**Background**
A van maker's measuring department carries bare van bodies by crane into its optical measuring cells, then builds a fixture round each one. It needs an automated guided vehicle that carries the body in and serves as its measuring fixture there. Ten vehicles a year are wanted, for several plants. The maker is a small machine shop for aluminium. Its largest plate is 1.3 x 2.5 m and its longest bar 5 m.

**Goals**
- Carry 2,500 kg on a fixture grid of at least 7 x 2 m.
- Drive both ways at 0.4 m/s or more, and turn on the spot within a 9.5 m circle.
- Come to rest in the cell within 0.2 mm of the same place each time, after stopping up to 15 mm off.
- Work an 8-hour shift from 48 V, and charge at the plant's 48 V floor contacts.
- Be towed out if its battery is flat.

**Constraints**
(x across, y along, from the vehicle's middle)
- Deck at most 450 mm above the floor; gates 3.0 m wide; at most 5,500 kg with fixtures.
- Grid for the plant's fixture kit: 100 mm pitch, 20 H7 bore over an M10 thread.
- The body rests at x ±500, y -2,100, -600, 1,400 and 3,600; the last pair is 120 mm higher. Its 21 mm locating holes are at x -500, y -2,100 and 3,600. Measuring arms need 800 mm between deck and rests. Each rest adjusts by at least 4 mm each way in all three directions.
- The cell's hard, level floor has a flared channel on the centre line for 62 mm rollers. A 40 mm ball at (-530, -3,350) and a lying 40 mm roller at (530, 3,350), its axis pointing at the ball, stand 10 mm proud.
- Indoor hall, 10 K temperature swing, floor hollows up to 8 mm.
- People walk nearby: ISO 3691-4 applies.

---

**What the loads ask**

I allow 4,800 kg for the vehicle with its fixtures, 400 kg of it for the fixtures. With the payload that makes 7,300 kg, or 71.6 kN. Shared by eight supports, it is 9.0 kN each. Rolling at 2% resistance takes 1.4 kN.

**1. A hollow plate, 300 mm thick**

The vehicle is a bonded aluminium sandwich of 8,000 x 2,400 mm: two 25 mm skins, 250 mm apart, with 100 mm of air beneath. The deck lies at 400 mm.
- Stiffness: the bottom skin is narrowest at the drives, where 1,010 mm of its width is left. Even with that section everywhere, 2,500 kg in the middle of a 2.5 m span bends it by FL³/48EI = 0.09 mm, shear not counted.
- A solid plate as stiff would be 189 mm thick and weigh 9.8 t, which breaks the mass limit.

Girders, ribs and side walls are one 80 x 250 x 8 box extrusion in 6063. The skins are 6061.

**2. Seams where the ribs are**

The largest plate the shop takes is 1.3 m long, so each skin is seven plates. Neighbours overlap by 50 mm at half thickness, bonded and dowelled, with an 80 mm rib on every seam. The bending moment above puts 56 kN into a skin, and over 50 x 2,400 mm of lap that is 0.5 MPa. The girders come in three lengths, the longest 5 m, joined by fishplates on both webs.

**3. Two drives at mid-length, eight castors**

Driving the two sides at different speeds steers the vehicle and turns it about its own centre. With the scanner guards it sweeps 8.5 m. Drives at one end would leave the middle free, but the vehicle would then swing through some 16 m.

Each castor has two 150 x 50 mm polyurethane wheels. At an even share a wheel carries 4.5 kN, against a rating of 700 kg (6.9 kN). Evenly loaded rests put the payload 575 mm off the middle, which makes 5.0 kN at the far end. The treads are crowned and the trail is 80 mm, so that the drives can swing laden castors round.

**4. Air lifts the plate and presses the drives down**

- Castors: a rolling-lobe spring of 170 mm effective diameter gives 13.6 kN at 6 bar, counted as 13. Eight give 104 kN against 71.6. The stroke is 40 mm, of which setting down uses 30.
- Drives: two such springs at 3.5 bar press each drive down with 15.8 kN, and it can follow a hollow of 10 mm. The preload cannot rise much, since the pair already takes 31.6 of the bare vehicle's 43 kN.
- Eight screw jacks would need only 90 W each (9 kN at 10 mm/s, before losses), but also eight motors kept in step, and they would not press the drives down.

Every lift plate slides on hardened 25 mm posts in bought bushes 165 mm long. Each bush floats in its hole until it is tightened on its post, so the bush holes need no fine tolerance.

**5. Wheel torque**

| | Needed | Given |
|---|---|---|
| Rolling, each drive | 90 N m | 220 N m rated |
| Speed | 0.4 m/s | 0.49 m/s (3,000 rpm through 80:1, 250 mm wheel) |
| Starting a laden turn | about 6.4 kN m, an estimate | 6.8 kN m (2 x 450/0.125 x 0.95) |

The motor gives 3.2 N m. A bought 20:1 gearbox alone would bring 64 N m to the wheel, which is too little. A 4:1 planetary stage of our own follows it, so the gearbox sees 113 N m at peak against its 120. The stage's teeth, module 2 and 24 mm wide, carry about 100 MPa with three planets sharing.

The wheel shaft is 42CrMo4. With the whole preload on the outer tyre it sees 140 MPa at its 40 mm section, before the notch factor of its 1.5 mm shoulder radius, about 2; fatigue there is still to be worked out. Its 6208 bearings, rated at about 30 kN, last some 24,000 h at 7.9 kN and 37.5 rpm.

**6. Coming to rest in the cell**

Polyurethane wheels creep, so the plate is measured on eight hardened feet. Three feet would never rock, but over a 6.7 m span the plate would sag 1.7 mm by the same formula.

One foot has a cone for the ball and one a vee for the roller. Both are 36 mm wide, so the tops of ball and roller still enter them at 15 mm off. The vee points at the cone 6.8 m away and lets the plate grow by 1.6 mm over 10 K. The other six are flat. Each foot levels by 5 mm each way with a key from above, through the deck.

Two track rollers, 5,320 mm apart, guide the vehicle along the channel. Air cylinders draw them up by 40 mm outside it and for setting down. The drive springs are vented on setting down, so that the drives do not disturb the seating.

From 15 mm off the seats would probably stick: dry steel, with a friction of 0.15 to 0.2, holds on slopes of up to 9 to 11 degrees, and the rim meets the ball at 9. So two laser sensors look down from the plate, 100 mm before and behind the cone, and one of them meets the ball first, whichever way the vehicle comes in. It switches where it no longer sees the floor, the middle of that stretch is the ball, and the drives creep on until they are 100 mm past it. Tyres that are out by 2% miss by 2 mm, and a delay of 20 ms at 20 mm/s adds 0.4. The controller lowers the plate only within 5 mm, where the slope is 41 degrees (its sine is 13/20).

**7. Holding the body**

Eight 120 mm square columns stand on footplates, each with a round and a diamond pin in the grid. On each, two crossed slides and an M24 x 1.5 thread set the rest by 5 mm each way. One round pin locates the body. A diamond pin at its other end holds it across only, and six flat pads just carry it.

**8. Power, safety, cables**

- Four 12 V, 200 Ah batteries store 9.6 kWh. A shift at a mean of 900 W takes 7.2.
- Six scanners and six stop buttons act on a safety controller. It limits any corner to 0.5 m/s, which on the spot is about 7 degrees a second.
- The hollow girders are the ducts: signals above, power below. Leads to the drives and to the power and air drawers lie in loops that roll as these move; a battery drawer is unplugged first.

**Making, at ten a year**

- Skins: routed from tooling plate. The grid is cut before bonding, since no machine here takes the finished deck.
- Beams: sawn, with ports drilled in a jig.
- Trays, panels, forks and guards: laser-cut, and bent where needed.
- Lift and head plates: laser-cut blanks, drilled or milled.
- Shafts, posts, hubs and feet: turned; running tracks are hardened and ground.
- Gears: planets and suns hobbed, ring gears shaped.
- Bought: motors, gearboxes, bearings, bushes, air springs, wheels, batteries, valves, controls and scanners.

**Assembly and service**

1. Bond the sandwich deck down on a level bed, pinned by its grid bores.
2. Build the castor units, drives and guide rollers on the bench, and bolt them in from below.
3. Slide in the control trays from the far end. Bolt in the receiver and collector trays from below.
4. Slide in four drawers through the side doors: two for batteries, one for power, one for air.
5. Fit feet, ball sensors, end panels and scanners, then the columns.

Drawers and controls come out with the vehicle on the floor. Castors, drives, feet and air receivers need it jacked up on its four pads.

**Check against the brief**

| Target | Verdict |
|---|---|
| 2,500 kg | plate, castor wheels and air springs suffice at an even share; the whole to be tested under a proof load |
| Grid 7 x 2 m | met, 7.8 x 2.2 m |
| 0.4 m/s | met, 0.49 |
| 9.5 m circle | sweep met, 8.5 m; starting the laden turn to be tested |
| Within 0.2 mm | to be tested at one temperature; over 10 K the end far from the cone misses it, by growing 1.6 mm, so the cell must correct for temperature: open, to be agreed with the buyer |
| Catch 15 mm | not met by the seats alone: they reach 18, but at 15 the rim meets the ball on a slope of only 9 degrees; with the ball sensors the drives come to about 2.4 along the channel, and at 5 the slope is 41; across, the rollers' play in the channel decides, which the buyer must give; creeping closer and sliding in to be tested before release, empty and laden |
| 8 h shift | 75% of capacity, but 94% once aged to 80%; to be tested with aged batteries, and the age for changing them set |
| 48 V floor charging | collector fitted; to be tested at a station |
| Towing | lugs and brake release fitted; to be tested |
| Deck 450 mm | met, 400 |
| 3.0 m gate | met, 2.64 m over the side guards |
| 5,500 kg | 4,800 estimated; to be weighed |
| Fixture grid | met in each plate: 100 mm pitch, 20 H7 over M10, holes within 0.22 mm; pitch across the seams to be measured after bonding |
| Body supports | met at all eight points, the last pair 1,030 mm above the deck against 910 |
| 800 mm under the body | met, 910 at the lower rests |
| Rests adjust 4 mm | met, 5 |
| Hollows 8 mm | met for the drives, 10; a castor cannot drop below its stop, so its neighbours take its load there, to be tested |
| 10 K swing | the vee leaves room for the growth; sliding of the feet to be tested |
| ISO 3691-4 | to be assessed before release, with stopping distances, performance levels and the 0.18 m left each side in a gate |

Weak spots that stay open:
- Only 6% of torque is in hand when a laden turn starts, and that on an estimate. If the test fails, motor and gearbox must be a size larger.
- Eight feet depend on careful levelling, and all but the one with the cone must slide as the plate grows.
- Deck plates are not machined together after bonding, so the rests' slides take up what is left.
- The body's 21 mm hole leaves 0.5 mm each way round its 20 mm pin. If that is too much for the buyer, the pins must be thicker.

design.py (build123d, millimetres) builds the pieces and their assembly, and ends with product, the parts list, where each made piece names the folder of its shop programs. Its other words: bodies: what moves as one, the first standing still; joins: how the copies of a body hold; joints: a tree, each at 0 in the pose drawn; stops: copies that meet at the end of a range; couples: gears, screws, belts and cables; rolls: how it runs on the floor; cables: drawn only; order: each copy with the way it comes from, and how far; show: about six seconds of the product at work; along: threaded on before the wire is fixed; yearly: how many are made in a year; spec: the ratings, loads, sizes and flows of such a product; drives: what moves each axis; tools: tool points with their payload; tolerances: datums, sizes and fits that matter, by piece. Part 1 of 5:

FILE: design.py
"""Driverless measuring plate for van bodies: an 8 m aluminium sandwich on two twin-wheel drives and eight air-lifted castors."""
import math
from collections import namedtuple
from functools import cache
from itertools import product as crossed

from build123d import *


# ---- Sandwich plate
LENGTH, WIDTH, HEIGHT = 8000, 2400, 400
UNDER = 100  # air under the raised plate
SKIN = 25
CORE_Z, DECK_Z = UNDER + SKIN, HEIGHT - SKIN
CORE = DECK_Z - CORE_Z
CORNER = 70
PANEL_T = 3
SEGMENT = 1100  # skins are split over the ribs to fit the router
LAP, LAP_DOWEL_X = 50, 1050  # neighbours overlap by half their thickness, and are bonded and dowelled there
BAYS = [k * SEGMENT for k in range(-3, 4)]
END_REACH = LENGTH / 2 - BAYS[-1]
GRID, GRID_THREAD, GRID_BORE, GRID_BORE_DEPTH = 100, 10, 20, 6  # system 40 grid hole: 20 H7 over M10
GRID_POSITION = 0.22  # what the router holds over a whole plate; a footplate's two pins take up 0.28 of pitch
EDGE_HOLES_X, EDGE_THREAD, EDGE_DEPTH = (125, 765, 905), 8, 16
DRIP_SHEET, DRIP_SHEET_X, END_DRIP_SHEET = (630, 1018, 1), 800, (1500, 186, 1)  # insulate the deck and close its holes over drawers and controls
INSERT_THREAD, INSERT_SINK, INSERT_FLOOR = 16, (18, 2), 2.5  # a closed insert stops a screw that is too long in each grid hole over a battery
INSERT_L = SKIN - GRID_BORE_DEPTH - INSERT_SINK[1]
INSERTS_X, INSERTS_Y = range(-11 * GRID, -5 * GRID, GRID), range(-2 * GRID, 3 * GRID, GRID)
BOX_W, BOX_WALL = 80, 8  # one box extrusion for girders, ribs and side walls
GIRDER_X, GIRDER_L, SIDE_WALL_L = 370, 7560, 7760
SPLICE_Y, FISHPLATE = 2500, (300, 200, 6)  # a girder is three lengths that fit the saw, with a fishplate on each web
GIRDER_END_L, SIDE_WALL_END_L = GIRDER_L / 2 - SPLICE_Y, SIDE_WALL_L / 2 - SPLICE_Y
RIBS_Y = [s * y for s in (-1, 1) for y in (SEGMENT / 2, 1.5 * SEGMENT, 2.5 * SEGMENT, (GIRDER_L - BOX_W) / 2)]
CENTRE_RIB_L = 2 * GIRDER_X - BOX_W
SIDE_RIB_L = WIDTH / 2 - GIRDER_X - 1.5 * BOX_W
RIB_WINDOW, RIB_WINDOW_X, WINDOW_R = (220, 170), 170, 30
PORT_D, PORT_BORE = 50, 45  # the port and the sleeve in it
PORTS = {"signal": (-100, 330), "power": (0, 240), "air": (100, 285), "hot": (-100, 185)}  # girder ports of a bay: y from its middle, z
HOT_BAY = BAYS[-2]  # only the compressors' bay has the last port
TUBE_D, TUBE_WALL = 100, 5
DOOR_W, DOOR_GAP, DOOR_POST, DOOR_SCREWS_Z, DOOR_VENT = 650, 1, (25, 75), (160, 340), (80, 6)  # two service doors in each side
DOOR_Y, DOOR_POST_X, SIDE_WALL_MIDDLE_L = SPLICE_Y - DOOR_W / 2, (DOOR_W - DOOR_POST[0]) / 2, 2 * (SPLICE_Y - DOOR_W)
WALL_PORT_Y, WALL_PORT_Z = 450, 303  # the side stations' leads leave the wall clear of the drive
CORNER_T, CORNER_R, CORNER_LEG = 6, 10, 50
CORNER_FACE = (CORNER - PANEL_T) * math.sqrt(2)
END_POST, END_POSTS_X, PANEL_SCREWS_Z = (25, 40), (115, 775, 1068), (137, 363)
LEDGE = (2 * END_POSTS_X[-1] + END_POST[0], 25, 20)  # backs the top edge of an end panel
MOUNT_THREAD, MOUNT_HOLE = 12, 13.5
JACK_PAD, JACK_PAD_SCREW, JACK_PAD_Y = (70, 180, 12), 70, 2615  # under the side walls, beside a rib
TOW_LUG, TOW_LUG_OUT, TOW_LUG_R, TOW_EYE_D, TOW_SCREW, TOW_SCREWS_IN = (90, 260, 12), 65, 30, 26, (25, 55), 110  # in line with the girders

# ---- Feet
FOOT_D, FOOT_H = 50, 70
FOOT_SEAT, SEAT_RELIEF, VEE_ROOT_R = 36, (12, 14), 8  # 90 degrees: a cone for a ball of 40 and a vee for a lying roller of 40 in the cell's floor
FOOT_THREAD, FOOT_THREAD_L, FOOT_NECK = 30, 47, 12  # levelling spindle, 5 each way
FOOT_STEM, FOOT_TOP = 25, DECK_Z - UNDER - 10  # its stem rises in a spacer tube to just under the deck
FOOT_KEY, FOOT_KEY_DEPTH, FOOT_MOUTH, FOOT_PILOT, FOOT_TAP_DEPTH = 10, 14, 18, (10.2, 17), 41  # hexagon socket in its top, over the lock screw's thread
LOCK_SCREW_L, LOCK_WASHER, LOCK_SINK = 60, (8.4, 21, 4), (22, 13)  # washer DIN 7349; sunk in the deck
FOOT_X, END_FOOT_Y, INNER_FOOT_Y = 530, 3350, 850
BALL_SENSOR_GAP, BALL_SENSOR_L = 100, 40  # one on each side of the centring foot finds the cell's ball before the foot is over it

# ---- Lift cages of castors and drives
STROKE, DROOP = 40, 10  # a drive follows a hollow in the floor by DROOP
CAGE_T, CAGE_R = 20, 30
LIFT_Z, HEAD_Z = 200, 335
POST_D, POST_FOOT_D, POST_PLAY, POST_SEAT, POST_THREAD_DEPTH = 25, 32, 0.08, 4, 24
BUSH_D, BUSH_L, BUSH_Z, BUSH_FLANGE, BUSH_SCREW = 40, 165, 125, (60, 60, 8), 22
BUSH_LINER, BUSH_WIPER, BUSH_HOLE = 30, 4, 41  # a bush floats in its hole until it is screwed tight, on its post
POST_L = HEAD_Z - UNDER + 2 * POST_SEAT
POST_SHOULDER = BUSH_Z - UNDER + POST_SEAT
SPRING_D, PISTON_D, SPRING_CAP_T, SPRING_SCREW_Y = 200, 140, 14, 50
SPRING_H = HEAD_Z - LIFT_Z - CAGE_T
PISTON_H = SPRING_H - SPRING_CAP_T - STROKE
ELBOW_HOLE, ELBOW_REACH, ELBOW_TURN, HOSE_Z = 60, 26, -45, 364  # a castor's hose is turned to lie between two rows of the grid
SENSOR_AT, SENSOR_THREAD = (-125, -45), 18

# ---- Castors
CASTOR_X, CASTORS_Y = 850, (-3000, -1000, 1000, 3000)
CASTOR_FLANGE, CASTOR_PLATE, CASTOR_LIFT_PLATE, CASTOR_OPENING, CASTOR_SWEEP_D = 440, 330, 340, 350, 336
CASTOR_POST, CASTOR_MOUNT = 135, 195
SLEW_BORE, SLEW_TRACK, SLEW_D, SLEW_H, SLEW_STEP = 40, 110, 180, 28, 2
SLEW_INNER_SCREW, SLEW_OUTER_SCREW = 27, 57
CASTOR_D, CASTOR_W, CASTOR_RIM_D, TRAIL = 150, 50, 126, 80
CROWN, CROWN_FLAT = 4, 4  # a crowned tread and a long trail let the two drives swing the laden castors round
FORK_T, FORK_R, FORK_INSIDE, FORK_FRONT, FORK_CHEEK, FORK_NOSE_R = 10, 15, 132, 55, 50, 24
FORK_BACK = TRAIL + FORK_NOSE_R
FORK_Z = LIFT_Z - SLEW_H
FORK_DROP = FORK_Z - CASTOR_D / 2
AXLE_D, AXLE_L, AXLE_HOLE = 20, 180, 20.5

# ---- Drives
# Stations on the wheel axis count from the middle of the twin wheels.
TRACK = 1900
WHEEL_D, TYRE_W, RIM_D, RIM_T, HUB_W, HUB_WEB = 250, 75, 200, 12, 80, 30
RIM_SEAT, RIM_LIP_D, RIM_LIP = 200.08, 208, 4  # the seat is knurled, which raises it by another 0.3
AXIS_Z = WHEEL_D / 2
DRIVE_FLANGE, DRIVE_PLATE, DRIVE_OPENING = (400, 900), (290, 760), (320, 800)
DRIVE_WINDOW_END, DRIVE_WINDOW_W, MOTOR_SLOT_END, MOTOR_SLOT_W = 152, 390, 535, 220
DRIVE_POST, DRIVE_SPRING_Y, SADDLE_FROM = (110, 345), 235, 125
DRIVE_MOUNT_X, DRIVE_MOUNTS_Y = 180, (230, 425)
CHEEK_AT, CHEEK_T, CHEEK_R, CHEEK_L, CHEEK_TIP, CHEEK_RECESS = 88, 35, 102, 620, 50, 3
CHEEK_SCREWS_Y, CHEEK_DOWEL_Y, DOWEL_D, DOWEL_L = (150, 285), 215, 8, 24
CHEEK_MID, COVER_AT = CHEEK_AT + CHEEK_T / 2, CHEEK_AT + CHEEK_T - CHEEK_RECESS
BEARING_BORE, BEARING_D, BEARING_W, BEARING_END_PLAY, BEARING_FLOAT = 40, 80, 18, 0.2, 1  # ball bearing 6208
SEAL_BORE, SEAL_D, SEAL_W = 50, 72, 8  # lip seal DIN 3760
SEAL_LEAD_D, SEAL_LEAD, SEAL_STOP_D, SEAL_STOP = 46.4, 4, 66, 2  # the cone that DIN 3760 asks on the shaft, and the seal's shoulder
CORD, GROOVE_W, GROOVE_DEPTH, CASE_O_RING, SEAL_WASHER = 2, 2.7, 1.5, 156, (6.2, 10, 1)  # O-rings ISO 3601 in face grooves; sealing ring DIN 7603
GROOVE_D = CASE_O_RING + CORD
PLUG_WASHER = (10.2, 14, 1)  # sealing ring DIN 7603 under drain plug and breather
HUB_BORE, WHEEL_KEY, WHEEL_KEY_SEAT = 45, (50, 14, 9), 5.5  # key DIN 6885
SHOULDER_R = 1.5  # between the wheel seat and the outer bearing's seat
CARRIER_BORE, CARRIER_KEY, CARRIER_KEY_SEAT = 35, (22, 10, 8), 5  # key DIN 6885
CARRIER_D, CARRIER_T, CARRIER_BOSS, CARRIER_SHRINK = 130, 28, 2, 0.05
CARRIER_AT = COVER_AT + BEARING_FLOAT
MODULE, SUN_TEETH, PLANET_TEETH, BACKLASH = 2, 24, 24, 0.12
RING_TEETH = SUN_TEETH + 2 * PLANET_TEETH
ORBIT = MODULE * (SUN_TEETH + PLANET_TEETH) / 2
PLANET_W, SUN_W, PLANET_END_PLAY = 24, 25, 0.5
NEEDLE_BORE, NEEDLE_D, NEEDLE_W, NEEDLE_SEAT = 20, 26, 20, 25.97  # needle bearing HK2020, pressed in
PIN_SEAT_D, PIN_SEAT_L, PIN_HEAD_D, PIN_HEAD_T = 16, 20, 30, 3
RING_D, RING_L, RING_SKIRT_D, RING_SKIRT, RING_REGISTER, RING_PCD, RING_PLAY = 190, 60, 152, 30, 4, 175, 0.12
ADAPTER_T, ADAPTER_SPIGOT, ADAPTER_BORE, FILLER_R = 20, 2, 30, 66
CAP_T, CAP_H, CAP_BOSS_D, CAP_ROOM_D, CAP_ROOM = 10, 28, 90, 70, 24
WASHER_T = 10
GEARBOX_RATIO, FRAME, GEARBOX_L, GEARBOX_PILOT, GEARBOX_PCD, GEARBOX_SHAFT, SUN_KEY = 20, 80, 100, 60, 70, 20, (20, 6, 6)
PILOT_L, PILOT_O_RING = 3, GEARBOX_PILOT - 2 * CORD
MOTOR_L, MOTOR_PILOT, MOTOR_PCD, MOTOR_SHAFT, MOTOR_FLANGE_T = 130, 70, 90, 19, 10
MOTOR_KEY_TOP = MOTOR_SHAFT / 2 + 2.5  # key DIN 6885 6 x 6
BRAKE_D, BRAKE_L, BRAKE_PCD, ENCODER_D, ENCODER_L, ENCODER_PCD = 76, 40, 60, 56, 30, 44
SUN_AT = CARRIER_AT + CARRIER_T + 1
ADAPTER_AT = COVER_AT + RING_L
GEARBOX_AT = ADAPTER_AT + ADAPTER_T
MOTOR_AT = GEARBOX_AT + GEARBOX_L
BRAKE_AT = MOTOR_AT + MOTOR_L
ENCODER_AT = BRAKE_AT + BRAKE_L
PLUG_D, PLUG_H = 16, 12

# ---- Guide rollers for the flared channel on the floor of the cell
ROLLER_D, ROLLER_W, ROLLER_TRACK, ROLLER_SEAT = 62, 25, 40, 25.02  # track roller NUTR2562 on an m6 seat
ROLLER_Y, ROLLER_CLEAR, ROLLER_CAP_T, ROLLER_LIFT = 2660, 5, 9, 40  # outside the channel a cylinder draws the roller up
ROLLER_Z = ROLLER_CLEAR + ROLLER_CAP_T
ROLLER_BUSH, ROLLER_PLAY = (40, 44, 40), 0.05  # wrapped bush ISO 3547
HOUSING_D, HOUSING_L, HOUSING_FLANGE_D, HOUSING_FLANGE_T, HOUSING_PCD, HOUSING_SEAT, HOUSING_ROOM_D = 80, 145, 130, 15, 106, 90, 42
HOUSING_Z = UNDER - HOUSING_FLANGE_T
CYLINDER, CYLINDER_BORE, CYLINDER_CAP, CYLINDER_SCREW, CYLINDER_SINK = (56, 56, 85), 40, 15, 19, 17  # compact cylinder ISO 21287
CYLINDER_Z, CYLINDER_PLUG, CYLINDER_PLUGS_Z = HOUSING_Z + HOUSING_L, 38, {"up": 8, "switches": 42, "down": 77}
ROD_D, ROD_OUT, ROD_STUD, ROD_PITCH = 12, ROLLER_LIFT + 5, 19, 1.25  # rod end M10 x 1.25 of ISO 21287, bore 40
ROLLER_PIN_L, ROLLER_THREAD_DEPTH = CYLINDER_Z - ROD_OUT - ROLLER_Z, 24
ROLLER_PIN_FLATS, ROD_FLATS = (36, 8), (10, 4)  # across and long; the pin's stay above the upper bush

# ---- Trays and what stands on them
TRAY, TRAY_T, TRAY_OPENING, TRAY_SCREW = (660, 900), 10, (580, 820), (310, 400)
TRAY_SHIFT = 60  # the two floor trays lie so far toward the middle of the plate
BATTERY, BATTERY_X, POLE_AT, POLE_H = (238, 522, 218), 134, (70, 220), 12
BATTERY_FOOT, BATTERY_WINDOW = (232, 516), (244, 528)  # a sponge strip between them takes up the scatter of the cases
BATTERY_FRAME, BATTERY_FRAME_SCREW = (542, 570, 6), (BATTERY_X, 274)
CLAMP_BAR, CLAMP_BARS_Y, TIE_ROD_L = (490, 40, 5), (-160, 120), 243
# Behind the doors lie four drawers on rails: two for the batteries, one for power and one for air. Their y points to the door.
DRAWER, DRAWER_Y, DRAWER_SET_BACK, DRAWER_SCREW_X, DRAWER_SCREW_IN = (550, 700), 60, 20, 262, 20
HAND_HOLE, HAND_HOLE_IN = (120, 40), 45
END_TRAY, END_TRAY_X, END_TRAY_IN = (206, DRAWER[0]), 445, 112  # two trays of controls lie behind the far end panel; their x points to it
RAIL, RAIL_X, RAIL_SOLE, RAIL_PLAY, RAIL_SCREW_X, RAIL_SCREWS_Y = (45, DRAWER[1], 13), 250, 3, 0.5, 285, (-280, 0, 280)
EAR, EAR_T, SOCKET_PITCH = 20, 6, 28
CASES = {  # length, width, height, number of sockets
    "Servo drive": (130, 220, 60, 8), "Gyro": (90, 90, 70, 2), "Contactor": (66, 90, 66, 6), "Main contactor": (66, 90, 66, 6), "Main fuse": (70, 120, 45, 4),
    "Distributor": (130, 190, 60, 8), "Branch breaker": (70, 130, 45, 6), "Compressor breaker": (70, 90, 45, 4), "Brake relay": (66, 84, 40, 6),
    "Converter": (130, 170, 55, 4), "Buffer battery": (190, 76, 110, 2), "Vehicle controller": (190, 250, 75, 16),
    "Safety controller": (120, 430, 90, 28), "Sensor hub": (70, 210, 35, 14), "Wireless client": (80, 110, 40, 2),
    "Valve block": (110, 350, 70, 22), "Safety valve": (70, 110, 80, 4), "Filter regulator": (110, 150, 90, 8),
    "Condensate drain": (60, 70, 70, 4), "Condensate bottle": (90, 90, 100, 4), "Enabling switch": (100, 180, 16, 4),
    "Battery fuse": (60, 76, 35, 2), "Battery plug": (70, 76, 35, 4), "Battery isolator": (100, 110, 60, 6), "Charge coupler": (110, 150, 50, 8)}
POWER_TRAY = {"Servo drive": [(-195, -155), (-55, -155)], "Converter": [(85, -180)], "Branch breaker": [(205, -200)], "Brake relay": [(205, -40)],
              "Contactor": [(-228, 55), (-150, 55)], "Buffer battery": [(-10, 41)], "Main contactor": [(130, 100)], "Compressor breaker": [(220, 100)],
              "Battery isolator": [(-195, 320)], "Main fuse": [(-100, 320)], "Distributor": [(20, 220)], "Charge coupler": [(165, 300)]}
AIR_TRAY = {"Valve block": [(195, -85)], "Safety valve": [(60, -150)], "Filter regulator": [(170, 290)], "Condensate drain": [(-30, 30), (60, 30)],
            "Condensate bottle": [(-180, 330)], "Enabling switch": [(0, 225)]}
CONTROL_TRAY = {"Vehicle controller": [(0, -100)], "Gyro": [(-50, 160)], "Wireless client": [(50, 160)]}
SAFETY_TRAY = {"Safety controller": [(-40, 0)], "Sensor hub": [(62, -110)]}
BATTERY_TRAY = {"Battery fuse": [(-BATTERY_X - POLE_AT[0], 347)], "Battery plug": [(185, 347)]}
COMPRESSORS, COMPRESSOR_FEET, COMPRESSOR_H, BUFFER_D, BUFFER_H = [(-185, -150), (-160, 120)], (62, 70), 150, 25, 20
RECEIVER_X, RECEIVER_D, RECEIVER_L, RECEIVER_Z, RECEIVER_FEET, RECEIVER_PORTS = 135, 206, 660, 111, (115, 200), {"drain": -28, "outlet": 4, "inlet": 36}
COLLECTOR, COLLECTOR_SCREW, COLLECTOR_HOLE, BRUSH, BRUSH_X = (200, 300, 30), (85, 130), 30, (40, 200, 22), 40
COLLECTOR_X = 170  # beside the guide channel

# ---- End face: x from the centre line, z from the floor
PANEL_W = 2256
PANEL_HOLE, TERMINAL_HOLE = 6, 5  # wide, since their threads lie in several bonded pieces
TERMINAL_X, TERMINAL_W, TERMINAL_PITCH = -445, 600, 120  # the plate that carries touch panel and buttons
GRILLE_AT, GRILLE_D, GRILLE_T, GRILLE_HUB_D, GRILLE_PITCH, GRILLE_SLOT, GRILLE_RINGS, GRILLE_SPOKE = (-952, 245), 196, 1.5, 60, 7.5, 4.5, 8, 12
FAN_BORE, FAN_PCD, FAN_DEPTH = 172, 184, 51
TOUCH_AT, TOUCH_FRAME, TOUCH_FRAME_T, TOUCH_BEZEL, TOUCH_CUTOUT = (-541, 254), (318, 216), 4, (274, 190), (251, 166)  # 9 inch panel
TOUCH_MASK, TOUCH_SCREEN, TOUCH_MASK_UP, TOUCH_SCREW, TOUCH_DEPTH, BEZEL_T = (224, 156), (195, 117), 10, (131, 60), 60, 8
FRAME_SCREW, TOUCH_OPENING = (148, 35), (308, 190)
NICHE_AT, NICHE, NICHE_BLOCK, NICHE_DEPTH, NICHE_R, NICHE_SCREW = (-252, 242), (114, 194), (140, 220, 26), 20, 8, (63.5, 80)
PUSH_BUTTONS, READY_LAMP, KEY_SWITCH, SMALL_BUTTONS = [(0, 62), (0, 2)], (0, -58), (34, 33), [(-32, 33), (-32, 2)]
BARREL, SMALL_BARREL, BARREL_HOLE, SMALL_HOLE, BARREL_L = 22, 16, 22.5, 16.2, 24  # IEC 60947-5-1 mounting holes
NOTCH_W, NOTCH, LUG_L = 3.2, 1.7, 2  # their key notch, and the lug that lies in it
PANEL_NUT, SMALL_NUT = (28, 7), (19, 5)  # across flats and high
DISPLAY_AT, DISPLAY_BEZEL, DISPLAY_CUTOUT, DISPLAY_WINDOW, DISPLAY_SCREW, DISPLAY_DEPTH, DISPLAY_SINK = (0, 262), (198, 150), (172, 124), (158, 88), (92, 50), 70, 14
LAMP_AT, LAMP_D, SOUNDER_AT, SOUNDER_D = (187, 305), 56, (258, 305), 62
SOCKET_AT, SOCKET_D, SOCKET_HOLE, SOCKET_SCREW, SOCKET_DEPTH = (254, 222), 85, 52, 34, 45
PILOTS_AT, PILOT_THREAD = [(316, 227), (316, 209)], 8
RADIO_AT = (-300, 300)  # on the far end
BOARD_AT, BOARD, BOARD_T, BOARD_HOLE, STANDOFF_L = (560, 250), (130, 90), 1.6, (60, 40), 12
BOARD_OUT_X, BOARD_IN_X, BOARD_ROW_Y, BOARD_FEED_X, BOARD_BALL_X = [-40 + 16 * k for k in range(6)], [-15 + 11 * k for k in range(4)], 38, -38, (-26, -49)  # terminals
ANTENNA, ANTENNA_SCREW = (360, 150, 42), (150, 45)
COUPLING_X, COUPLING_D, COUPLING_BACK, COUPLING_THREAD = 856, 26, 30, 16

# ---- Scanner and stop button at each corner and on each side
STOP_Z, STOP_DISC_D, STOP_CAP_D, STOP_H, STOP_BLOCK = 335, 60, 40, 46, (30, 36, 42)
STOP_SEAT_D, STOP_WALL = 48, 4  # a corner wall is spot-faced from inside, since a button clamps 6 at most with its disc
STOP_PLATE, STOP_PLATE_SCREW = (72, 72, 2), 28  # carries a side's button, and comes off with its contacts
GUARD_Z, GUARD_H, GUARD_W, GUARD_REACH, GUARD_T, GUARD_R, GUARD_NOSE_R = 113, 163, 104, 118, 4, 4, 42
GUARD_SCREW_X, GUARD_SCREWS_Z = 24, (142, 218)
SCANNER, SCANNER_GAP, SCANNER_SCREW, SCANNER_LEAD_Z, LEAD_HOLE = (102, 106, 152), 5, (30, 65), 246, 14
HOOD_H, PLUG_FRONT, PLUG_BACK = 43, 16, 38
SIDE_MOUNT, SIDE_MOUNT_Y, SIDE_MOUNTS_Z = (10, 2), 52, (55, 92)  # the scanner's unused mounting points

# ---- Fixture columns, system 40
COLUMN_X, COLUMNS_Y = 500, (-2100, -600, 1400, 3600)
FOOTPLATE_IN, FOOTPLATE_OUT, FOOTPLATE_W, FOOTPLATE_T = 350, 150, 400, 30
DECK_SCREWS, DECK_KNOBS, CENTRING_PINS = [(-3 * GRID, -GRID), (-3 * GRID, GRID)], list(crossed((-GRID, GRID), repeat=2)), [(-2 * GRID, 0), (GRID, 0)]
DECK_SCREW_L, DECK_KNOB_D, DECK_KNOB_H, DECK_KNOB_NECK = 50, 50, 30, 22
DIAMOND_W, DIAMOND_LAND, DIAMOND_L = 14, 4, 21
EYES = list(crossed((-320, 130), (-165, 165)))
COLUMN, COLUMN_L, TALL_COLUMN_L, COLUMN_PITCH, COLUMN_FIRST_ROW, COLUMN_SCREW = 120, 600, 720, 40, 60, 40
STRUT_T, STRUT_TOE, STRUT_FOOT, STRUT_TOP, STRUT_KNEE, STRUT_SCREW_X = 40, 330, 35, 427, 395, 306
STRUT_BOLT_Z = FOOTPLATE_T + COLUMN_FIRST_ROW + 8 * COLUMN_PITCH
STRUT_ANGLE = math.degrees(math.atan2(STRUT_KNEE - FOOTPLATE_T, STRUT_TOE - STRUT_FOOT - COLUMN / 2))
HEAD_BASE, HEAD_LUG, HEAD_LUG_SCREW = (190, 180, 55), (25, 180, 35), 60
HEAD_LUG_X = (COLUMN + 1 + HEAD_LUG[0]) / 2
SLIDE, SLIDE_T, SLIDE_SCREW, SLIDE_TRAVEL, SCREW_GRIP, JACK_Z = 180, 40, 55, 10, 28, 16
SLIDE_SEAT, SLIDE_GRIP, KEY_HOLE, RISER_SCREW = 21, 26, 24, 28
RISER, RISER_WINDOW, RISER_CHAMFER = (146, 90, 75), (30, 48), 6
REST_D, REST_H, REST_TIP_D, REST_TIP, REST_NUT = 36, 70, 20, 20, (36, 12)
REST_THREAD, REST_STUD, REST_NECK, REST_TRAVEL = 24, 22, 19, 5  # a fine thread sets the height
RISER_THREAD_DEPTH = REST_STUD + REST_TRAVEL + 2
REST_LAND, REST_NOSE_D = 8, 8  # the two pins that locate the body
HEAD_H = HEAD_BASE[2] + 2 * SLIDE_T + RISER[2]
LEVER_OUT, LEVER_L, KNOB_D = 28, 78, 25

# ---- Van body, the load
VAN_REAR, VAN_FRAME_T, VAN_FLOOR_Z, VAN_DASH_Y, VAN_BEAM_Y, VAN_NOSE, VAN_AXLE_Y = -2500, 170, 1460, 3100, 2400, 3760, -1450
VAN_OUTSIDE = [(912, 1278), (938, 1700), (932, 2125), (884, 2720), (750, 3410)]
VAN_DOORWAY = [(790, VAN_FLOOR_Z), (778, 2200), (746, 2690), (676, 3300)]
VAN_WALL = [(965, 1250), (1000, 1560), (985, 2125), (915, 2720), (775, 3385), (700, 3385), (800, 3000), (895, 2125), (895, 1250)]

# ---- Standard parts
PITCH = {3: 0.5, 4: 0.7, 5: 0.8, 6: 1, 8: 1.25, 10: 1.5, 12: 1.75, 16: 2, 20: 2.5}
FINE_PITCH, RELIEF_W, RELIEF_DEPTH = 1.5, 5, 1.2  # levelling threads and their relief
CLEAR = {3: 3.4, 4: 4.5, 5: 5.5, 6: 6.6, 8: 9, 10: 11, 12: MOUNT_HOLE}
SINK = {6: 11, 8: 15, 10: 18}
CAP_HEAD = {3: (5.5, 2.5), 4: (7, 3), 5: (8.5, 4), 6: (10, 5), 8: (13, 6), 10: (16, 8), 12: (18, 10)}  # ISO 4762: head, key
BUTTON_HEAD = {4: (7.6, 2.2, 2.5), 5: (9.5, 2.75, 3), 6: (10.5, 3.3, 4)}  # ISO 7380: head, height, key
FLAT_WASHER = (10.5, 20, 2)  # ISO 7089 M10
SUNK_HEAD = (22.4, 6.2, 6)  # ISO 10642 M10: head, height, key
LEAD_IN = 0.5

UP, DOWN = (0, 0, 1), (0, 0, -1)
ON_FLOOR = (Align.CENTER, Align.CENTER, Align.MIN)
HANGING = (Align.CENTER, Align.CENTER, Align.MAX)
FLIP = Rot(180, 0, 0)


# ======== Patterns and features
def four(x, y=None):
    """The corners of a rectangle about the origin."""
    y = x if y is None else y
    return list(crossed((-x, x), (-y, y)))


def circle_of(pcd, count, start=0):
    return [(pcd / 2 * math.cos(a), pcd / 2 * math.sin(a)) for a in (math.radians(start + 360 * k / count) for k in range(count))]


def moved(points, x=0, y=0):
    return [(p[0] + x, p[1] + y) for p in points]


def on_top(points, z):
    return [Pos(x, y, z) for x, y in points]


def underneath(points, z=0):
    return [Pos(x, y, z) * FLIP for x, y in points]


def facing(point, way):
    """A place on a face whose outward normal is way."""
    return Location(Plane(point, z_dir=way))


def on_wall(x, z, out=0):
    """A place on an upright face that looks toward -y; its y points up."""
    return Pos(x, -out, z) * Rot(90, 0, 0)


@cache
def hole_form(*steps):
    """The room that drills leave, from (diameter, depth) pairs."""
    with BuildPart() as form:
        with BuildSketch(Plane.XZ):
            corners = [(0, 0), *((d / 2, -z) for d, z in steps)]
            Polygon(*corners, *([(0, corners[-1][1])] if steps[-1][0] else []), align=None)
        revolve(axis=Axis.Z)
    return form.part


def cut(places, *steps):
    form = hole_form(*steps)
    with Locations(*places):
        add(form, mode=Mode.SUBTRACT)


def drill(places, d, depth):
    cut(places, (d, 0), (d, depth))


def ream(places, d, depth):
    """A fitting bore with its lead-in."""
    cut(places, (d + 2 * LEAD_IN, 0), (d, LEAD_IN), (d, depth))


def counterbore(places, d, depth, sink_d, sink_depth):
    cut(places, (sink_d, 0), (sink_d, sink_depth), (d, sink_depth), (d, depth))


def tap(places, d, depth, pitch=None):
    """A blind thread; its drill goes three pitches further."""
    pitch = pitch or PITCH[d]
    core, end = d - pitch, depth + 3 * pitch
    cut(places, (d, 0), (d, depth), (core, depth), (core, end), (0, end + 0.3 * core))


def turned(*outline):
    """Revolves an outline of (diameter, z) corners about z."""
    with BuildSketch(Plane.XZ) as section:
        Polygon(*((d / 2, z) for d, z in outline), align=None)
    revolve(section.sketch, axis=Axis.Z)


def slab(length, width, height, radius, at=(0, 0, 0), mode=Mode.ADD):
    """A plate or pocket with round corners, standing on at."""
    with BuildSketch(Plane(at)) as outline:
        RectangleRounded(length, width, radius)
    extrude(outline.sketch, height, mode=mode)


def rod(d, length, at=(0, 0, 0), way=UP, mode=Mode.ADD):
    with Locations(facing(at, way)):
        Cylinder(d / 2, length, align=ON_FLOOR, mode=mode)


def block(x, y, z, mode=Mode.ADD):
    """A box between pairs of coordinates."""
    with Locations((sum(x) / 2, sum(y) / 2, sum(z) / 2)):
        Box(abs(x[1] - x[0]), abs(y[1] - y[0]), abs(z[1] - z[0]), mode=mode)


def hexagon(flats, z, height, mode=Mode.ADD):
    with BuildSketch(Plane.XY.offset(z)) as outline:
        RegularPolygon(flats / 2, 6, major_radius=False)
    extrude(outline.sketch, height, mode=mode)


def spindle(d, shoulder, length):
    """The outline of a levelling thread that rises from a shoulder, with its relief."""
    relief, tip = d - 2 * RELIEF_DEPTH, shoulder + length
    return [(relief, shoulder), (relief, shoulder + RELIEF_W), (d, shoulder + RELIEF_W), (d, tip - FINE_PITCH), (d - 2 * FINE_PITCH, tip), (0, tip)]


def keyed_hole(place, d, depth):
    """A panel hole with its notch toward the place's x."""
    drill([place], d, depth)
    with Locations(place * Pos((d / 2 + NOTCH) / 2, 0, 0)):
        Box(d / 2 + NOTCH, NOTCH_W, depth, align=HANGING, mode=Mode.SUBTRACT)


def lug(barrel):
    """Keeps a panel device from turning in its notch."""
    block((0, barrel / 2 + NOTCH - 0.2), (0.2 - NOTCH_W / 2, NOTCH_W / 2 - 0.2), (-LUG_L, 0))


def face_groove(z):
    """The groove of the gear case's O-ring in the face at z, which may look up or down."""
    with BuildSketch(Plane.XY.offset(z)) as ring:
        Circle((GROOVE_D + GROOVE_W) / 2)
        Circle((GROOVE_D - GROOVE_W) / 2, mode=Mode.SUBTRACT)
    extrude(ring.sketch, GROOVE_DEPTH, both=True, mode=Mode.SUBTRACT)


def gear_face(teeth, tip_d, root_d, thinning, blend):
    """Involute teeth of 20 degrees, the first centred on x; blend rounds the roots."""
    pressure, pitch_r = math.radians(20), MODULE * teeth / 2
    base_r = pitch_r * math.cos(pressure)
    involute = lambda a: math.tan(a) - a
    half = lambda r: (math.pi * MODULE / 2 - thinning) / (2 * pitch_r) + involute(pressure) - involute(math.acos(min(base_r / r, 1)))
    polar = lambda r, a: (r * math.cos(a), r * math.sin(a))
    tip, root = tip_d / 2, root_d / 2
    low = max(base_r, root + blend)
    mid, toe = (low + tip) / 2, half(low) + blend / root
    with BuildSketch() as wheel:
        with BuildLine():
            for k in range(teeth):
                a = 2 * math.pi * k / teeth
                for s in (-1, 1):
                    ThreePointArc(*(polar(r, a + s * half(r)) for r in (low, mid, tip)))
                    if blend:
                        ThreePointArc(polar(low, a + s * half(low)), polar(root + 0.4 * blend, a + s * (half(low) + 0.33 * blend / root)), polar(root, a + s * toe))
                ThreePointArc(*(polar(tip, a + s * half(tip)) for s in (-1, 0, 1)))
                ThreePointArc(polar(root, a + toe), polar(root, a + math.pi / teeth), polar(root, a + 2 * math.pi / teeth - toe))
        make_face()
    return wheel.sketch


def keyway_top(bore, key, seat):
    """How far a hub's keyway reaches from the axis."""
    return bore / 2 + key[2] - seat + 0.3


def broach(bore, key, seat, length):
    block((0, keyway_top(bore, key, seat)), (-key[1] / 2, key[1] / 2), (0, length), Mode.SUBTRACT)


# ======== Sandwich plate
def skin_outline(reach=None):
    """One segment about the middle of its bay, with its laps; an end segment reaches further toward -y and has its corners cut."""
    x, y = WIDTH / 2, (SEGMENT + LAP) / 2
    if reach is None:
        return [(-x, -y), (x, -y), (x, y), (-x, y)]
    corner = CORNER - (END_REACH - reach)
    return [(corner - x, -reach), (x - corner, -reach), (x, corner - reach), (x, y), (-x, y), (-x, corner - reach)]


def lap_dowels(*ends):
    return [(s * LAP_DOWEL_X, end * SEGMENT / 2) for end in ends for s in (-1, 1)]


def skin(reach=None, middle=False):
    """At each seam the segment nearer the plate's middle, which lies toward +y, keeps the upper half."""
    with BuildSketch() as outline:
        Polygon(*skin_outline(reach), align=None)
    extrude(outline.sketch, SKIN)
    for end in (1,) if reach else (-1, 1):
        relieved = (SKIN / 2, SKIN) if end > 0 and not middle else (0, SKIN / 2)
        block((-WIDTH, WIDTH), (end * (SEGMENT - LAP) / 2, end * SEGMENT), relieved, Mode.SUBTRACT)
        drill(underneath(lap_dowels(end)), DOWEL_D, SKIN)


def grid_holes(reach):
    columns = range(GRID - WIDTH // 2, WIDTH // 2, GRID)
    rows = [y for y in range(-SEGMENT, SEGMENT // 2, GRID) if y >= GRID / 2 - reach]
    counterbore(on_top(crossed(columns, rows), SKIN), GRID_THREAD, SKIN, GRID_BORE, GRID_BORE_DEPTH)


INSERTS = list(crossed(INSERTS_X, INSERTS_Y))
INNER_FEET, END_FEET = ([(s * FOOT_X, y) for s in (-1, 1)] for y in (SEGMENT - INNER_FOOT_Y, BAYS[-1] - END_FOOT_Y))


def key_holes(feet):
    """Over each foot, clear of the footplates: for the levelling key, and then for the lock screw."""
    counterbore(on_top(feet, SKIN), MOUNT_HOLE, SKIN, *LOCK_SINK)


TERMINAL_SCREWS_X = [TERMINAL_X + k * TERMINAL_PITCH for k in range(-2, 3)]


def terminal_threads(reach):
    """In the edges of deck and floor; unused at the far end."""
    tap([on_wall(x, SKIN / 2, reach) for x in TERMINAL_SCREWS_X], 4, 15)


def make_deck_middle():
    with BuildPart() as deck:
        skin(middle=True)
        grid_holes(SEGMENT / 2)
    return deck.part


def make_deck_plate():
    with BuildPart() as deck:
        skin()
        grid_holes(SEGMENT / 2)
        key_holes(INNER_FEET)
    return deck.part


def make_battery_deck():
    with BuildPart() as deck:
        skin()
        grid_holes(SEGMENT / 2)
        counterbore(on_top(INSERTS, SKIN - GRID_BORE_DEPTH), INSERT_THREAD, SKIN - GRID_BORE_DEPTH, *INSERT_SINK)
    return deck.part


def make_grid_insert():
    """z = 0 is the face that its collar bears on."""
    collar, height = INSERT_SINK[0] - 0.4, INSERT_SINK[1]
    with BuildPart() as insert:
        turned((0, -INSERT_L), (INSERT_THREAD, -INSERT_L), (INSERT_THREAD, 0), (collar, 0), (collar, height), (0, height))
        drill([Pos(0, 0, height)], GRID_THREAD, height + INSERT_L - INSERT_FLOOR)
    return insert.part


def make_deck_end():
    with BuildPart() as deck:
        skin(END_REACH)
        grid_holes(END_REACH)
        key_holes(END_FEET)
        tap([on_wall(s * x, SKIN / 2, END_REACH) for x in EDGE_HOLES_X for s in (-1, 1)], EDGE_THREAD, EDGE_DEPTH)
        terminal_threads(END_REACH)
    return deck.part


TRAY_SCREWS = list(crossed((-TRAY_SCREW[0], TRAY_SCREW[0]), (-TRAY_SCREW[1], 0, TRAY_SCREW[1])))
DRIVE_MOUNTS = [p for y in DRIVE_MOUNTS_Y for p in four(DRIVE_MOUNT_X, y)]


def castor_bays(y, feet):
    for s in (-1, 1):
        slab(CASTOR_OPENING, CASTOR_OPENING, SKIN, WINDOW_R, (s * CASTOR_X, y, 0), Mode.SUBTRACT)
        drill(underneath(moved(four(CASTOR_MOUNT), s * CASTOR_X, y)), MOUNT_THREAD, SKIN)
    drill(underneath(feet), FOOT_THREAD, SKIN)


def make_drive_floor():
    with BuildPart() as floor:
        skin(middle=True)
        for s in (-1, 1):
            slab(*DRIVE_OPENING, SKIN, WINDOW_R, (s * TRACK / 2, 0, 0), Mode.SUBTRACT)
            slab(MOTOR_SLOT_END, MOTOR_SLOT_W, SKIN, WINDOW_R, (s * (TRACK - MOTOR_SLOT_END) / 2, 0, 0), Mode.SUBTRACT)
            drill(underneath(moved(DRIVE_MOUNTS, s * TRACK / 2)), MOUNT_THREAD, SKIN)
    return floor.part


def make_castor_floor():
    with BuildPart() as floor:
        skin()
        castor_bays(CASTORS_Y[1] - BAYS[2], INNER_FEET)
    return floor.part


HOUSING_SCREWS, HOUSING_AT = circle_of(HOUSING_PCD, 4, 45), (0, -ROLLER_Y - BAYS[1])
RAILS_IN = DRAWER_SET_BACK + DRAWER[1] / 2
JACK_PAD_X, JACK_PAD_SCREWS = (WIDTH - BOX_W) / 2, [(0, -JACK_PAD_SCREW), (0, JACK_PAD_SCREW)]
TOW_SCREWS = moved(four(*TOW_SCREW), 0, TOW_SCREWS_IN)
END_TRAY_SCREWS = [(END_TRAY[0] / 2 - DRAWER_SCREW_IN, s * DRAWER_SCREW_X) for s in (-1, 1)]


def make_roller_floor():
    """Carries a drawer's rails and a jacking pad on each side."""
    door = -DOOR_Y - BAYS[1]
    with BuildPart() as floor:
        skin()
        ream(underneath([HOUSING_AT]), HOUSING_D, SKIN)
        drill(underneath(moved(HOUSING_SCREWS, *HOUSING_AT)), MOUNT_THREAD, SKIN)
        for s in (-1, 1):
            drill(underneath(moved(crossed(RAIL_SCREWS_Y, (-RAIL_SCREW_X, RAIL_SCREW_X)), s * (WIDTH / 2 - RAILS_IN), door)), 8, SKIN)
            drill(underneath(moved(JACK_PAD_SCREWS, s * JACK_PAD_X, -JACK_PAD_Y - BAYS[1])), MOUNT_THREAD, SKIN)
        drill(underneath(moved(four(WIDTH / 2 - DRAWER_SET_BACK - DRAWER_SCREW_IN, DRAWER_SCREW_X), 0, door)), 8, SKIN)
    return floor.part


def make_end_floor():
    """Both ends have the threads for tow lugs and trays, so the lugs can go to whichever end is free."""
    with BuildPart() as floor:
        skin(END_REACH - PANEL_T)
        slab(*TRAY_OPENING, SKIN, WINDOW_R, (0, TRAY_SHIFT, 0), Mode.SUBTRACT)
        drill(underneath(moved(TRAY_SCREWS, 0, TRAY_SHIFT)), MOUNT_THREAD, SKIN)
        castor_bays(CASTORS_Y[0] - BAYS[0], END_FEET)
        for s in (-1, 1):
            drill(underneath(moved(TOW_SCREWS, s * GIRDER_X, -END_REACH)), MOUNT_THREAD, SKIN)
            drill(underneath([(s * END_TRAY_X + across, END_TRAY_IN - END_REACH - out) for out, across in END_TRAY_SCREWS]), 8, SKIN)
        antenna_y = ANTENNA[1] / 2 - END_REACH
        drill(underneath(moved(four(*ANTENNA_SCREW), 0, antenna_y)), 8, SKIN)
        drill(underneath([(0, antenna_y)]), COLLECTOR_HOLE, SKIN)
        terminal_threads(END_REACH - PANEL_T)
        drill(underneath([(COUPLING_X, COUPLING_BACK - END_REACH)]), COUPLING_THREAD, SKIN)
        drill(underneath([(-FOOT_X, BAYS[-1] - END_FOOT_Y + s * BALL_SENSOR_GAP) for s in (-1, 1)]), SENSOR_THREAD, SKIN)  # ball sensors; unused at the far end
    return floor.part


def box_section(length):
    """The box extrusion along y, standing on z = 0."""
    with BuildSketch(Plane.XZ) as section:
        with Locations((0, CORE / 2)):
            Rectangle(BOX_W, CORE)
            Rectangle(BOX_W - 2 * BOX_WALL, CORE - 2 * BOX_WALL, mode=Mode.SUBTRACT)
    extrude(section.sketch, length / 2, both=True)


def ports_of(bay):
    return [at for level, at in PORTS.items() if level != "hot" or bay == HOT_BAY]


def girder(length, bays):
    with BuildPart() as beam:
        box_section(length)
        drill([facing((BOX_W / 2, bay + y, z - CORE_Z), (1, 0, 0)) for bay in bays for y, z in ports_of(bay)], PORT_D, BOX_W)
    return beam.part


def make_girder():
    return girder(2 * SPLICE_Y, BAYS[1:-1])


def make_girder_end():
    return girder(GIRDER_END_L, [BAYS[0] + SPLICE_Y + GIRDER_END_L / 2])


def make_fishplate():
    with BuildPart() as plate:
        slab(*FISHPLATE, 10)
    return plate.part


def make_drip_sheet():
    with BuildPart() as sheet:
        slab(*DRIP_SHEET, 5)
    return sheet.part


def make_end_drip_sheet():
    with BuildPart() as sheet:
        slab(*END_DRIP_SHEET, 5)
    return sheet.part


def make_jacking_pad():
    """Takes the toe of a jack between its two screw heads."""
    with BuildPart() as pad:
        slab(*JACK_PAD, 10)
        drill(underneath(JACK_PAD_SCREWS), MOUNT_HOLE, JACK_PAD[2])
    return pad.part


def make_tow_lug():
    """Two of these take the 25 mm pins of a rigid tow bar; y = 0 is the end face."""
    with BuildPart() as lug:
        slab(*TOW_LUG, TOW_LUG_R, (0, TOW_LUG[1] / 2 - TOW_LUG_OUT, 0))
        drill(underneath([(0, TOW_LUG_R - TOW_LUG_OUT)]), TOW_EYE_D, TOW_LUG[2])
        drill(underneath(TOW_SCREWS), MOUNT_HOLE, TOW_LUG[2])
    return lug.part


GUARD_SCREWS = list(crossed((-GUARD_SCREW_X, GUARD_SCREW_X), GUARD_SCREWS_Z))


def station_holes(wall, thickness):
    """Scanner lead and guard screws in a wall that stands on the floor skin."""
    drill([wall * on_wall(0, SCANNER_LEAD_Z - CORE_Z)], LEAD_HOLE, thickness)
    drill([wall * on_wall(x, z - CORE_Z) for x, z in GUARD_SCREWS], 6, thickness)


def make_side_wall():
    outside = Pos(BOX_W / 2, 0, 0) * Rot(0, 0, 90)
    with BuildPart() as wall:
        box_section(SIDE_WALL_MIDDLE_L)
        station_holes(outside, BOX_WALL)
        drill([outside * on_wall(0, STOP_Z - CORE_Z)], PORT_D, BOX_WALL)
        drill([outside * on_wall(x, z) for x, z in moved(four(STOP_PLATE_SCREW), 0, STOP_Z - CORE_Z)], 4, BOX_WALL)
        drill([facing((-BOX_W / 2, s * WALL_PORT_Y, WALL_PORT_Z - CORE_Z), (-1, 0, 0)) for s in (-1, 1)], PORT_D, BOX_WALL)
    return wall.part


def make_door_post():
    """Closes the end of a side wall, and carries the deck beside the door."""
    with BuildPart() as post:
        block((-DOOR_POST[0] / 2, DOOR_POST[0] / 2), (0, DOOR_POST[1]), (0, CORE))
        tap([on_wall(0, z - CORE_Z) for z in DOOR_SCREWS_Z], 5, 12)
    return post.part


DOOR_SCREWS = list(crossed((-DOOR_POST_X, DOOR_POST_X), DOOR_SCREWS_Z))


def make_service_door():
    """Flush with the side; x from its middle, y from the floor, z outward. The slots air the drawer."""
    with BuildPart() as door:
        slab(DOOR_W - 2 * DOOR_GAP, CORE - 2 * DOOR_GAP, PANEL_T, 2, (0, CORE_Z + CORE / 2, 0))
        drill(underneath(DOOR_SCREWS), PANEL_HOLE, PANEL_T)
        with BuildSketch():
            with Locations(*crossed((-GRID, 0, GRID), DOOR_SCREWS_Z)):
                SlotOverall(*DOOR_VENT)
        extrude(amount=PANEL_T, mode=Mode.SUBTRACT)
    return door.part


def make_side_wall_end():
    with BuildPart() as wall:
        box_section(SIDE_WALL_END_L)
    return wall.part


def rib(length):
    with BuildPart() as beam:
        box_section(length)
        with BuildSketch(Plane.YZ):
            with Locations((-RIB_WINDOW_X, CORE / 2), (RIB_WINDOW_X, CORE / 2)):
                RectangleRounded(*RIB_WINDOW, WINDOW_R)
        extrude(amount=BOX_W, both=True, mode=Mode.SUBTRACT)
    return beam.part


def make_centre_rib():
    return rib(CENTRE_RIB_L)


def make_side_rib():
    return rib(SIDE_RIB_L)


def make_spacer_tube():
    with BuildPart() as tube:
        rod(TUBE_D, CORE)
        rod(TUBE_D - 2 * TUBE_WALL, CORE, mode=Mode.SUBTRACT)
    return tube.part


def make_corner_wall():
    leg = CORNER_LEG * math.sqrt(0.5)
    with BuildPart() as wall:
        with BuildSketch():
            inset, tip = CORNER_T * math.tan(math.radians(22.5)), CORNER_T * math.sqrt(0.5)
            half = [(CORNER_FACE / 2, 0), (CORNER_FACE / 2 + leg, leg), (CORNER_FACE / 2 + leg - tip, leg + tip), (CORNER_FACE / 2 - inset, CORNER_T)]
            Polygon(*half, *((-x, y) for x, y in half[::-1]), align=None)
            fillet(vertices().filter_by_position(Axis.Y, -1, 1), CORNER_R + CORNER_T)
            fillet([v for v in vertices() if abs(v.Y - CORNER_T) < 0.01], CORNER_R)
        extrude(amount=CORE)
        station_holes(Pos(), CORNER_T)
        keyed_hole(on_wall(0, STOP_Z - CORE_Z) * Rot(0, 0, 90), BARREL_HOLE, CORNER_T)
        drill([on_wall(0, STOP_Z - CORE_Z, -CORNER_T) * FLIP], STOP_SEAT_D, CORNER_T - STOP_WALL)
    return wall.part


def make_end_post():
    with BuildPart() as post:
        block((-END_POST[0] / 2, END_POST[0] / 2), (0, END_POST[1]), (0, CORE - LEDGE[2]))
        tap([on_wall(0, PANEL_SCREWS_Z[0] - CORE_Z)], 5, 12)
    return post.part


def make_panel_ledge():
    """Hangs under the deck's edge, on the end posts."""
    with BuildPart() as ledge:
        block((-LEDGE[0] / 2, LEDGE[0] / 2), (0, LEDGE[1]), (-LEDGE[2], 0))
        tap([on_wall(s * x, PANEL_SCREWS_Z[1] - DECK_Z) for x in END_POSTS_X for s in (-1, 1)], 5, 12)
    return ledge.part


def sleeve(hole, bore, wall):
    """A rubber sleeve that lines a cable's hole; z = 0 is the face of the wall."""
    with BuildPart() as rubber:
        turned((bore, 2), (hole + 5, 2), (hole + 5, 0), (hole + 0.4, 0), (hole + 0.4, -wall), (hole - 2, -wall - 1.5), (bore, -wall - 1.5))
    return rubber.part


def make_port_sleeve():
    return sleeve(PORT_D, PORT_BORE, BOX_WALL)


FOOT_THREAD_Z, FOOT_TAP_Z, FOOT_PILOT_Z = FOOT_THREAD_L - FOOT_NECK, FOOT_TOP - FOOT_TAP_DEPTH, FOOT_TOP - FOOT_PILOT[1]

def turned_foot(cone=False):
    """z = 0 is the underside of the plate."""
    (relief, deep), pilot = SEAT_RELIEF, FOOT_PILOT[0]
    with BuildPart() as pad:
        sole = [(0, deep - FOOT_H), (relief, deep - FOOT_H), (relief, (FOOT_SEAT - relief) / 2 - FOOT_H), (FOOT_SEAT, -FOOT_H)] if cone else [(0, -FOOT_H)]
        turned(*sole, (FOOT_D - 4, -FOOT_H), (FOOT_D, 2 - FOOT_H), (FOOT_D, -FOOT_NECK), *spindle(FOOT_THREAD, -FOOT_NECK, FOOT_THREAD_L)[:-1],
               (FOOT_STEM, FOOT_THREAD_Z), (FOOT_STEM, FOOT_TOP - 1), (FOOT_STEM - 2, FOOT_TOP), (0, FOOT_TOP))
        cut([Pos(0, 0, FOOT_TOP)], (FOOT_MOUTH, 0), (pilot, (FOOT_MOUTH - pilot) / 2), FOOT_PILOT)
        tap([Pos(0, 0, FOOT_TOP)], 8, FOOT_TAP_DEPTH)
    return pad.part


def foot(cone=False):
    """A hexagon key turns it through the deck; its lock screw then draws it up, the way that the load does."""
    with BuildPart() as pad:
        add(turned_foot(cone))
        hexagon(FOOT_KEY, FOOT_TOP - FOOT_KEY_DEPTH, FOOT_KEY_DEPTH, Mode.SUBTRACT)
    return pad.part


def make_rest_foot():
    return foot()


def make_centring_foot():
    return foot(cone=True)


def make_vee_foot():
    """Its groove is locked pointing at the centring foot, so that the plate can grow; the other seven feet are levelled to this one.
    It bears on the cell's roller along two lines of 41, with 0.53 GPa at the rated load."""
    with BuildPart() as pad:
        add(foot())
        with BuildSketch(Plane.XZ):
            Polygon((-FOOT_SEAT / 2, -FOOT_H), (FOOT_SEAT / 2, -FOOT_H), (0, FOOT_SEAT / 2 - FOOT_H), align=None)
            fillet(vertices().sort_by(Axis.Y)[-1], VEE_ROOT_R)
        extrude(amount=FOOT_D, both=True, mode=Mode.SUBTRACT)
    return pad.part


# ======== Lift cages
def post_seats(points, d, top):
    """Pilot bores for the posts, with their screw holes."""
    places = on_top(points, CAGE_T) if top else underneath(points)
    cut(places, (d + 2 * LEAD_IN, 0), (d, LEAD_IN), (d, POST_SEAT), (MOUNT_HOLE, POST_SEAT), (MOUNT_HOLE, CAGE_T))


def spring_seat(y):
    drill(underneath([(0, y - SPRING_SCREW_Y), (0, y + SPRING_SCREW_Y)]), CLEAR[8], CAGE_T)
    drill(underneath([(0, y)]), ELBOW_HOLE, CAGE_T)


def bush_seats(points):
    drill(underneath(points), BUSH_HOLE, CAGE_T)
    drill(underneath([p for at in points for p in moved(four(BUSH_SCREW), *at)]), 6, CAGE_T)


def make_castor_flange():
    with BuildPart() as flange:
        slab(CASTOR_FLANGE, CASTOR_FLANGE, CAGE_T, CAGE_R)
        rod(CASTOR_SWEEP_D, CAGE_T, mode=Mode.SUBTRACT)
        drill(underneath(four(CASTOR_MOUNT)), MOUNT_HOLE, CAGE_T)
        post_seats(four(CASTOR_POST), POST_FOOT_D, True)
    return flange.part


def make_castor_head_plate():
    with BuildPart() as plate:
        slab(CASTOR_PLATE, CASTOR_PLATE, CAGE_T, CAGE_R)
        post_seats(four(CASTOR_POST), POST_D, False)
        spring_seat(0)
        drill(underneath([SENSOR_AT]), SENSOR_THREAD, CAGE_T)
    return plate.part


def make_castor_lift_plate():
    with BuildPart() as plate:
        slab(CASTOR_LIFT_PLATE, CASTOR_LIFT_PLATE, CAGE_T, 20)
        bush_seats(four(CASTOR_POST))
        drill(underneath([(0, 0)]), MOUNT_HOLE, CAGE_T)
        counterbore(on_top(four(SLEW_OUTER_SCREW), CAGE_T), CLEAR[8], CAGE_T, SINK[8], CAGE_T / 2)
    return plate.part


def post_with(shoulder):
    rod_d, foot_d = POST_D - POST_PLAY, POST_FOOT_D - POST_PLAY
    with BuildPart() as post:
        turned((0, 0), (foot_d - 2, 0), (foot_d, 1), (foot_d, shoulder), (rod_d, shoulder), (rod_d, POST_L - 1), (rod_d - 2, POST_L), (0, POST_L))
        tap([FLIP, Pos(0, 0, POST_L)], MOUNT_THREAD, POST_THREAD_DEPTH)
    return post.part


def make_guide_post():
    return post_with(POST_SHOULDER)


def make_drive_post():
    return post_with(POST_SHOULDER - DROOP)


def make_guide_bush():
    """A long housing with a dry liner and a wiper at each end; z = 0 is the face that its flange bears on."""
    low = BUSH_Z - LIFT_Z - CAGE_T
    high, inset = low + BUSH_L, BUSH_WIPER + BUSH_LINER
    with BuildPart() as bush:
        slab(*BUSH_FLANGE, 8)
        turned((0, low), (BUSH_D - 2, low), (BUSH_D, low + 1), (BUSH_D, high - 1), (BUSH_D - 2, high), (0, high))
        cut([Pos(0, 0, high)], (POST_D + 2, 0), (POST_D, 1), (POST_D, inset), (POST_D + 1, inset), (POST_D + 1, BUSH_L - inset), (POST_D, BUSH_L - inset), (POST_D, BUSH_L - 1), (POST_D + 2, BUSH_L))
        drill(underneath(four(BUSH_SCREW)), CLEAR[6], BUSH_FLANGE[2])
    return bush.part


def make_air_spring():
    """Cap and rolling lobe; the piston meets the cap at the end of the stroke."""
    wall, under, lobe_z = 4, SPRING_H - SPRING_CAP_T, STROKE + 3
    inside, outside = PISTON_D / 2 + 0.1, SPRING_D / 2
    fold = (outside - inside) / 2
    with BuildPart() as spring:
        with BuildSketch(Plane.XZ):
            with BuildLine():
                Polyline((inside, under), (0, under), (0, SPRING_H), (outside - 26, SPRING_H))
                RadiusArc((outside - 26, SPRING_H), (outside, SPRING_H - 26), 26)
                Line((outside, SPRING_H - 26), (outside, lobe_z + fold))
                ThreePointArc((outside, lobe_z + fold), (inside + fold, lobe_z), (inside, lobe_z + fold))
                Polyline((inside, lobe_z + fold), (inside, PISTON_H + 6), (inside + wall, PISTON_H + 6), (inside + wall, lobe_z + fold))
                ThreePointArc((inside + wall, lobe_z + fold), (inside + fold, lobe_z + wall), (outside - wall, lobe_z + fold))
                Polyline((outside - wall, lobe_z + fold), (outside - wall, SPRING_H - 26), (outside - 12, under), (inside, under))
            make_face()
        revolve(axis=Axis.Z)
        drill(on_top([(0, -SPRING_SCREW_Y), (0, SPRING_SCREW_Y)], SPRING_H), 8, SPRING_CAP_T - 2)
        drill([Pos(0, 0, SPRING_H)], 12, SPRING_CAP_T)
    return spring.part


def make_spring_piston():
    with BuildPart() as piston:
        turned((0, 0), (PISTON_D, 0), (PISTON_D, PISTON_H - 3), (PISTON_D - 6, PISTON_H), (PISTON_D - 20, PISTON_H), (PISTON_D - 20, 12), (36, 12), (36, 30), (0, 30))
        drill([FLIP], MOUNT_THREAD, 22)
    return piston.part


def make_air_elbow():
    rise = HOSE_Z - HEAD_Z
    with BuildPart() as elbow:
        turned((0, -9), (12, -9), (12, 0), (16, 0), (16, rise + 7), (0, rise + 7))
        hexagon(17, 0, 7)
        rod(13, ELBOW_REACH, (0, 0, rise), (-1, 0, 0))
    return elbow.part


def make_stroke_sensor():
    rise = HOSE_Z - HEAD_Z - CAGE_T
    with BuildPart() as sensor:
        turned((0, -80), (16, -80), (16, -30), (SENSOR_THREAD, -30), (SENSOR_THREAD, 0), (22, 0), (22, rise + 7), (0, rise + 7))
        rod(12, 18, (0, 0, rise), (-1, 0, 0))
    return sensor.part


# ======== Castor
def ball_track(d, z, ball, mode=Mode.ADD):
    """A row of balls, or the race that it runs in."""
    with Locations((0, 0, z)):
        Torus(d / 2, ball / 2, mode=mode)


def make_slewing_inner_ring():
    with BuildPart() as ring:
        turned((SLEW_BORE, 0), (SLEW_TRACK - 1, 0), (SLEW_TRACK - 1, SLEW_H - SLEW_STEP), (SLEW_BORE, SLEW_H - SLEW_STEP))
        ball_track(SLEW_TRACK, SLEW_H / 2, 14)
        drill(underneath(four(SLEW_INNER_SCREW)), 8, SLEW_H - SLEW_STEP)
    return ring.part


def make_slewing_outer_ring():
    with BuildPart() as ring:
        turned((SLEW_TRACK + 1, SLEW_STEP), (SLEW_D, SLEW_STEP), (SLEW_D, SLEW_H), (SLEW_TRACK + 1, SLEW_H))
        ball_track(SLEW_TRACK, SLEW_H / 2, 14.1, Mode.SUBTRACT)
        drill(on_top(four(SLEW_OUTER_SCREW), SLEW_H), 8, SLEW_H - SLEW_STEP)
    return ring.part
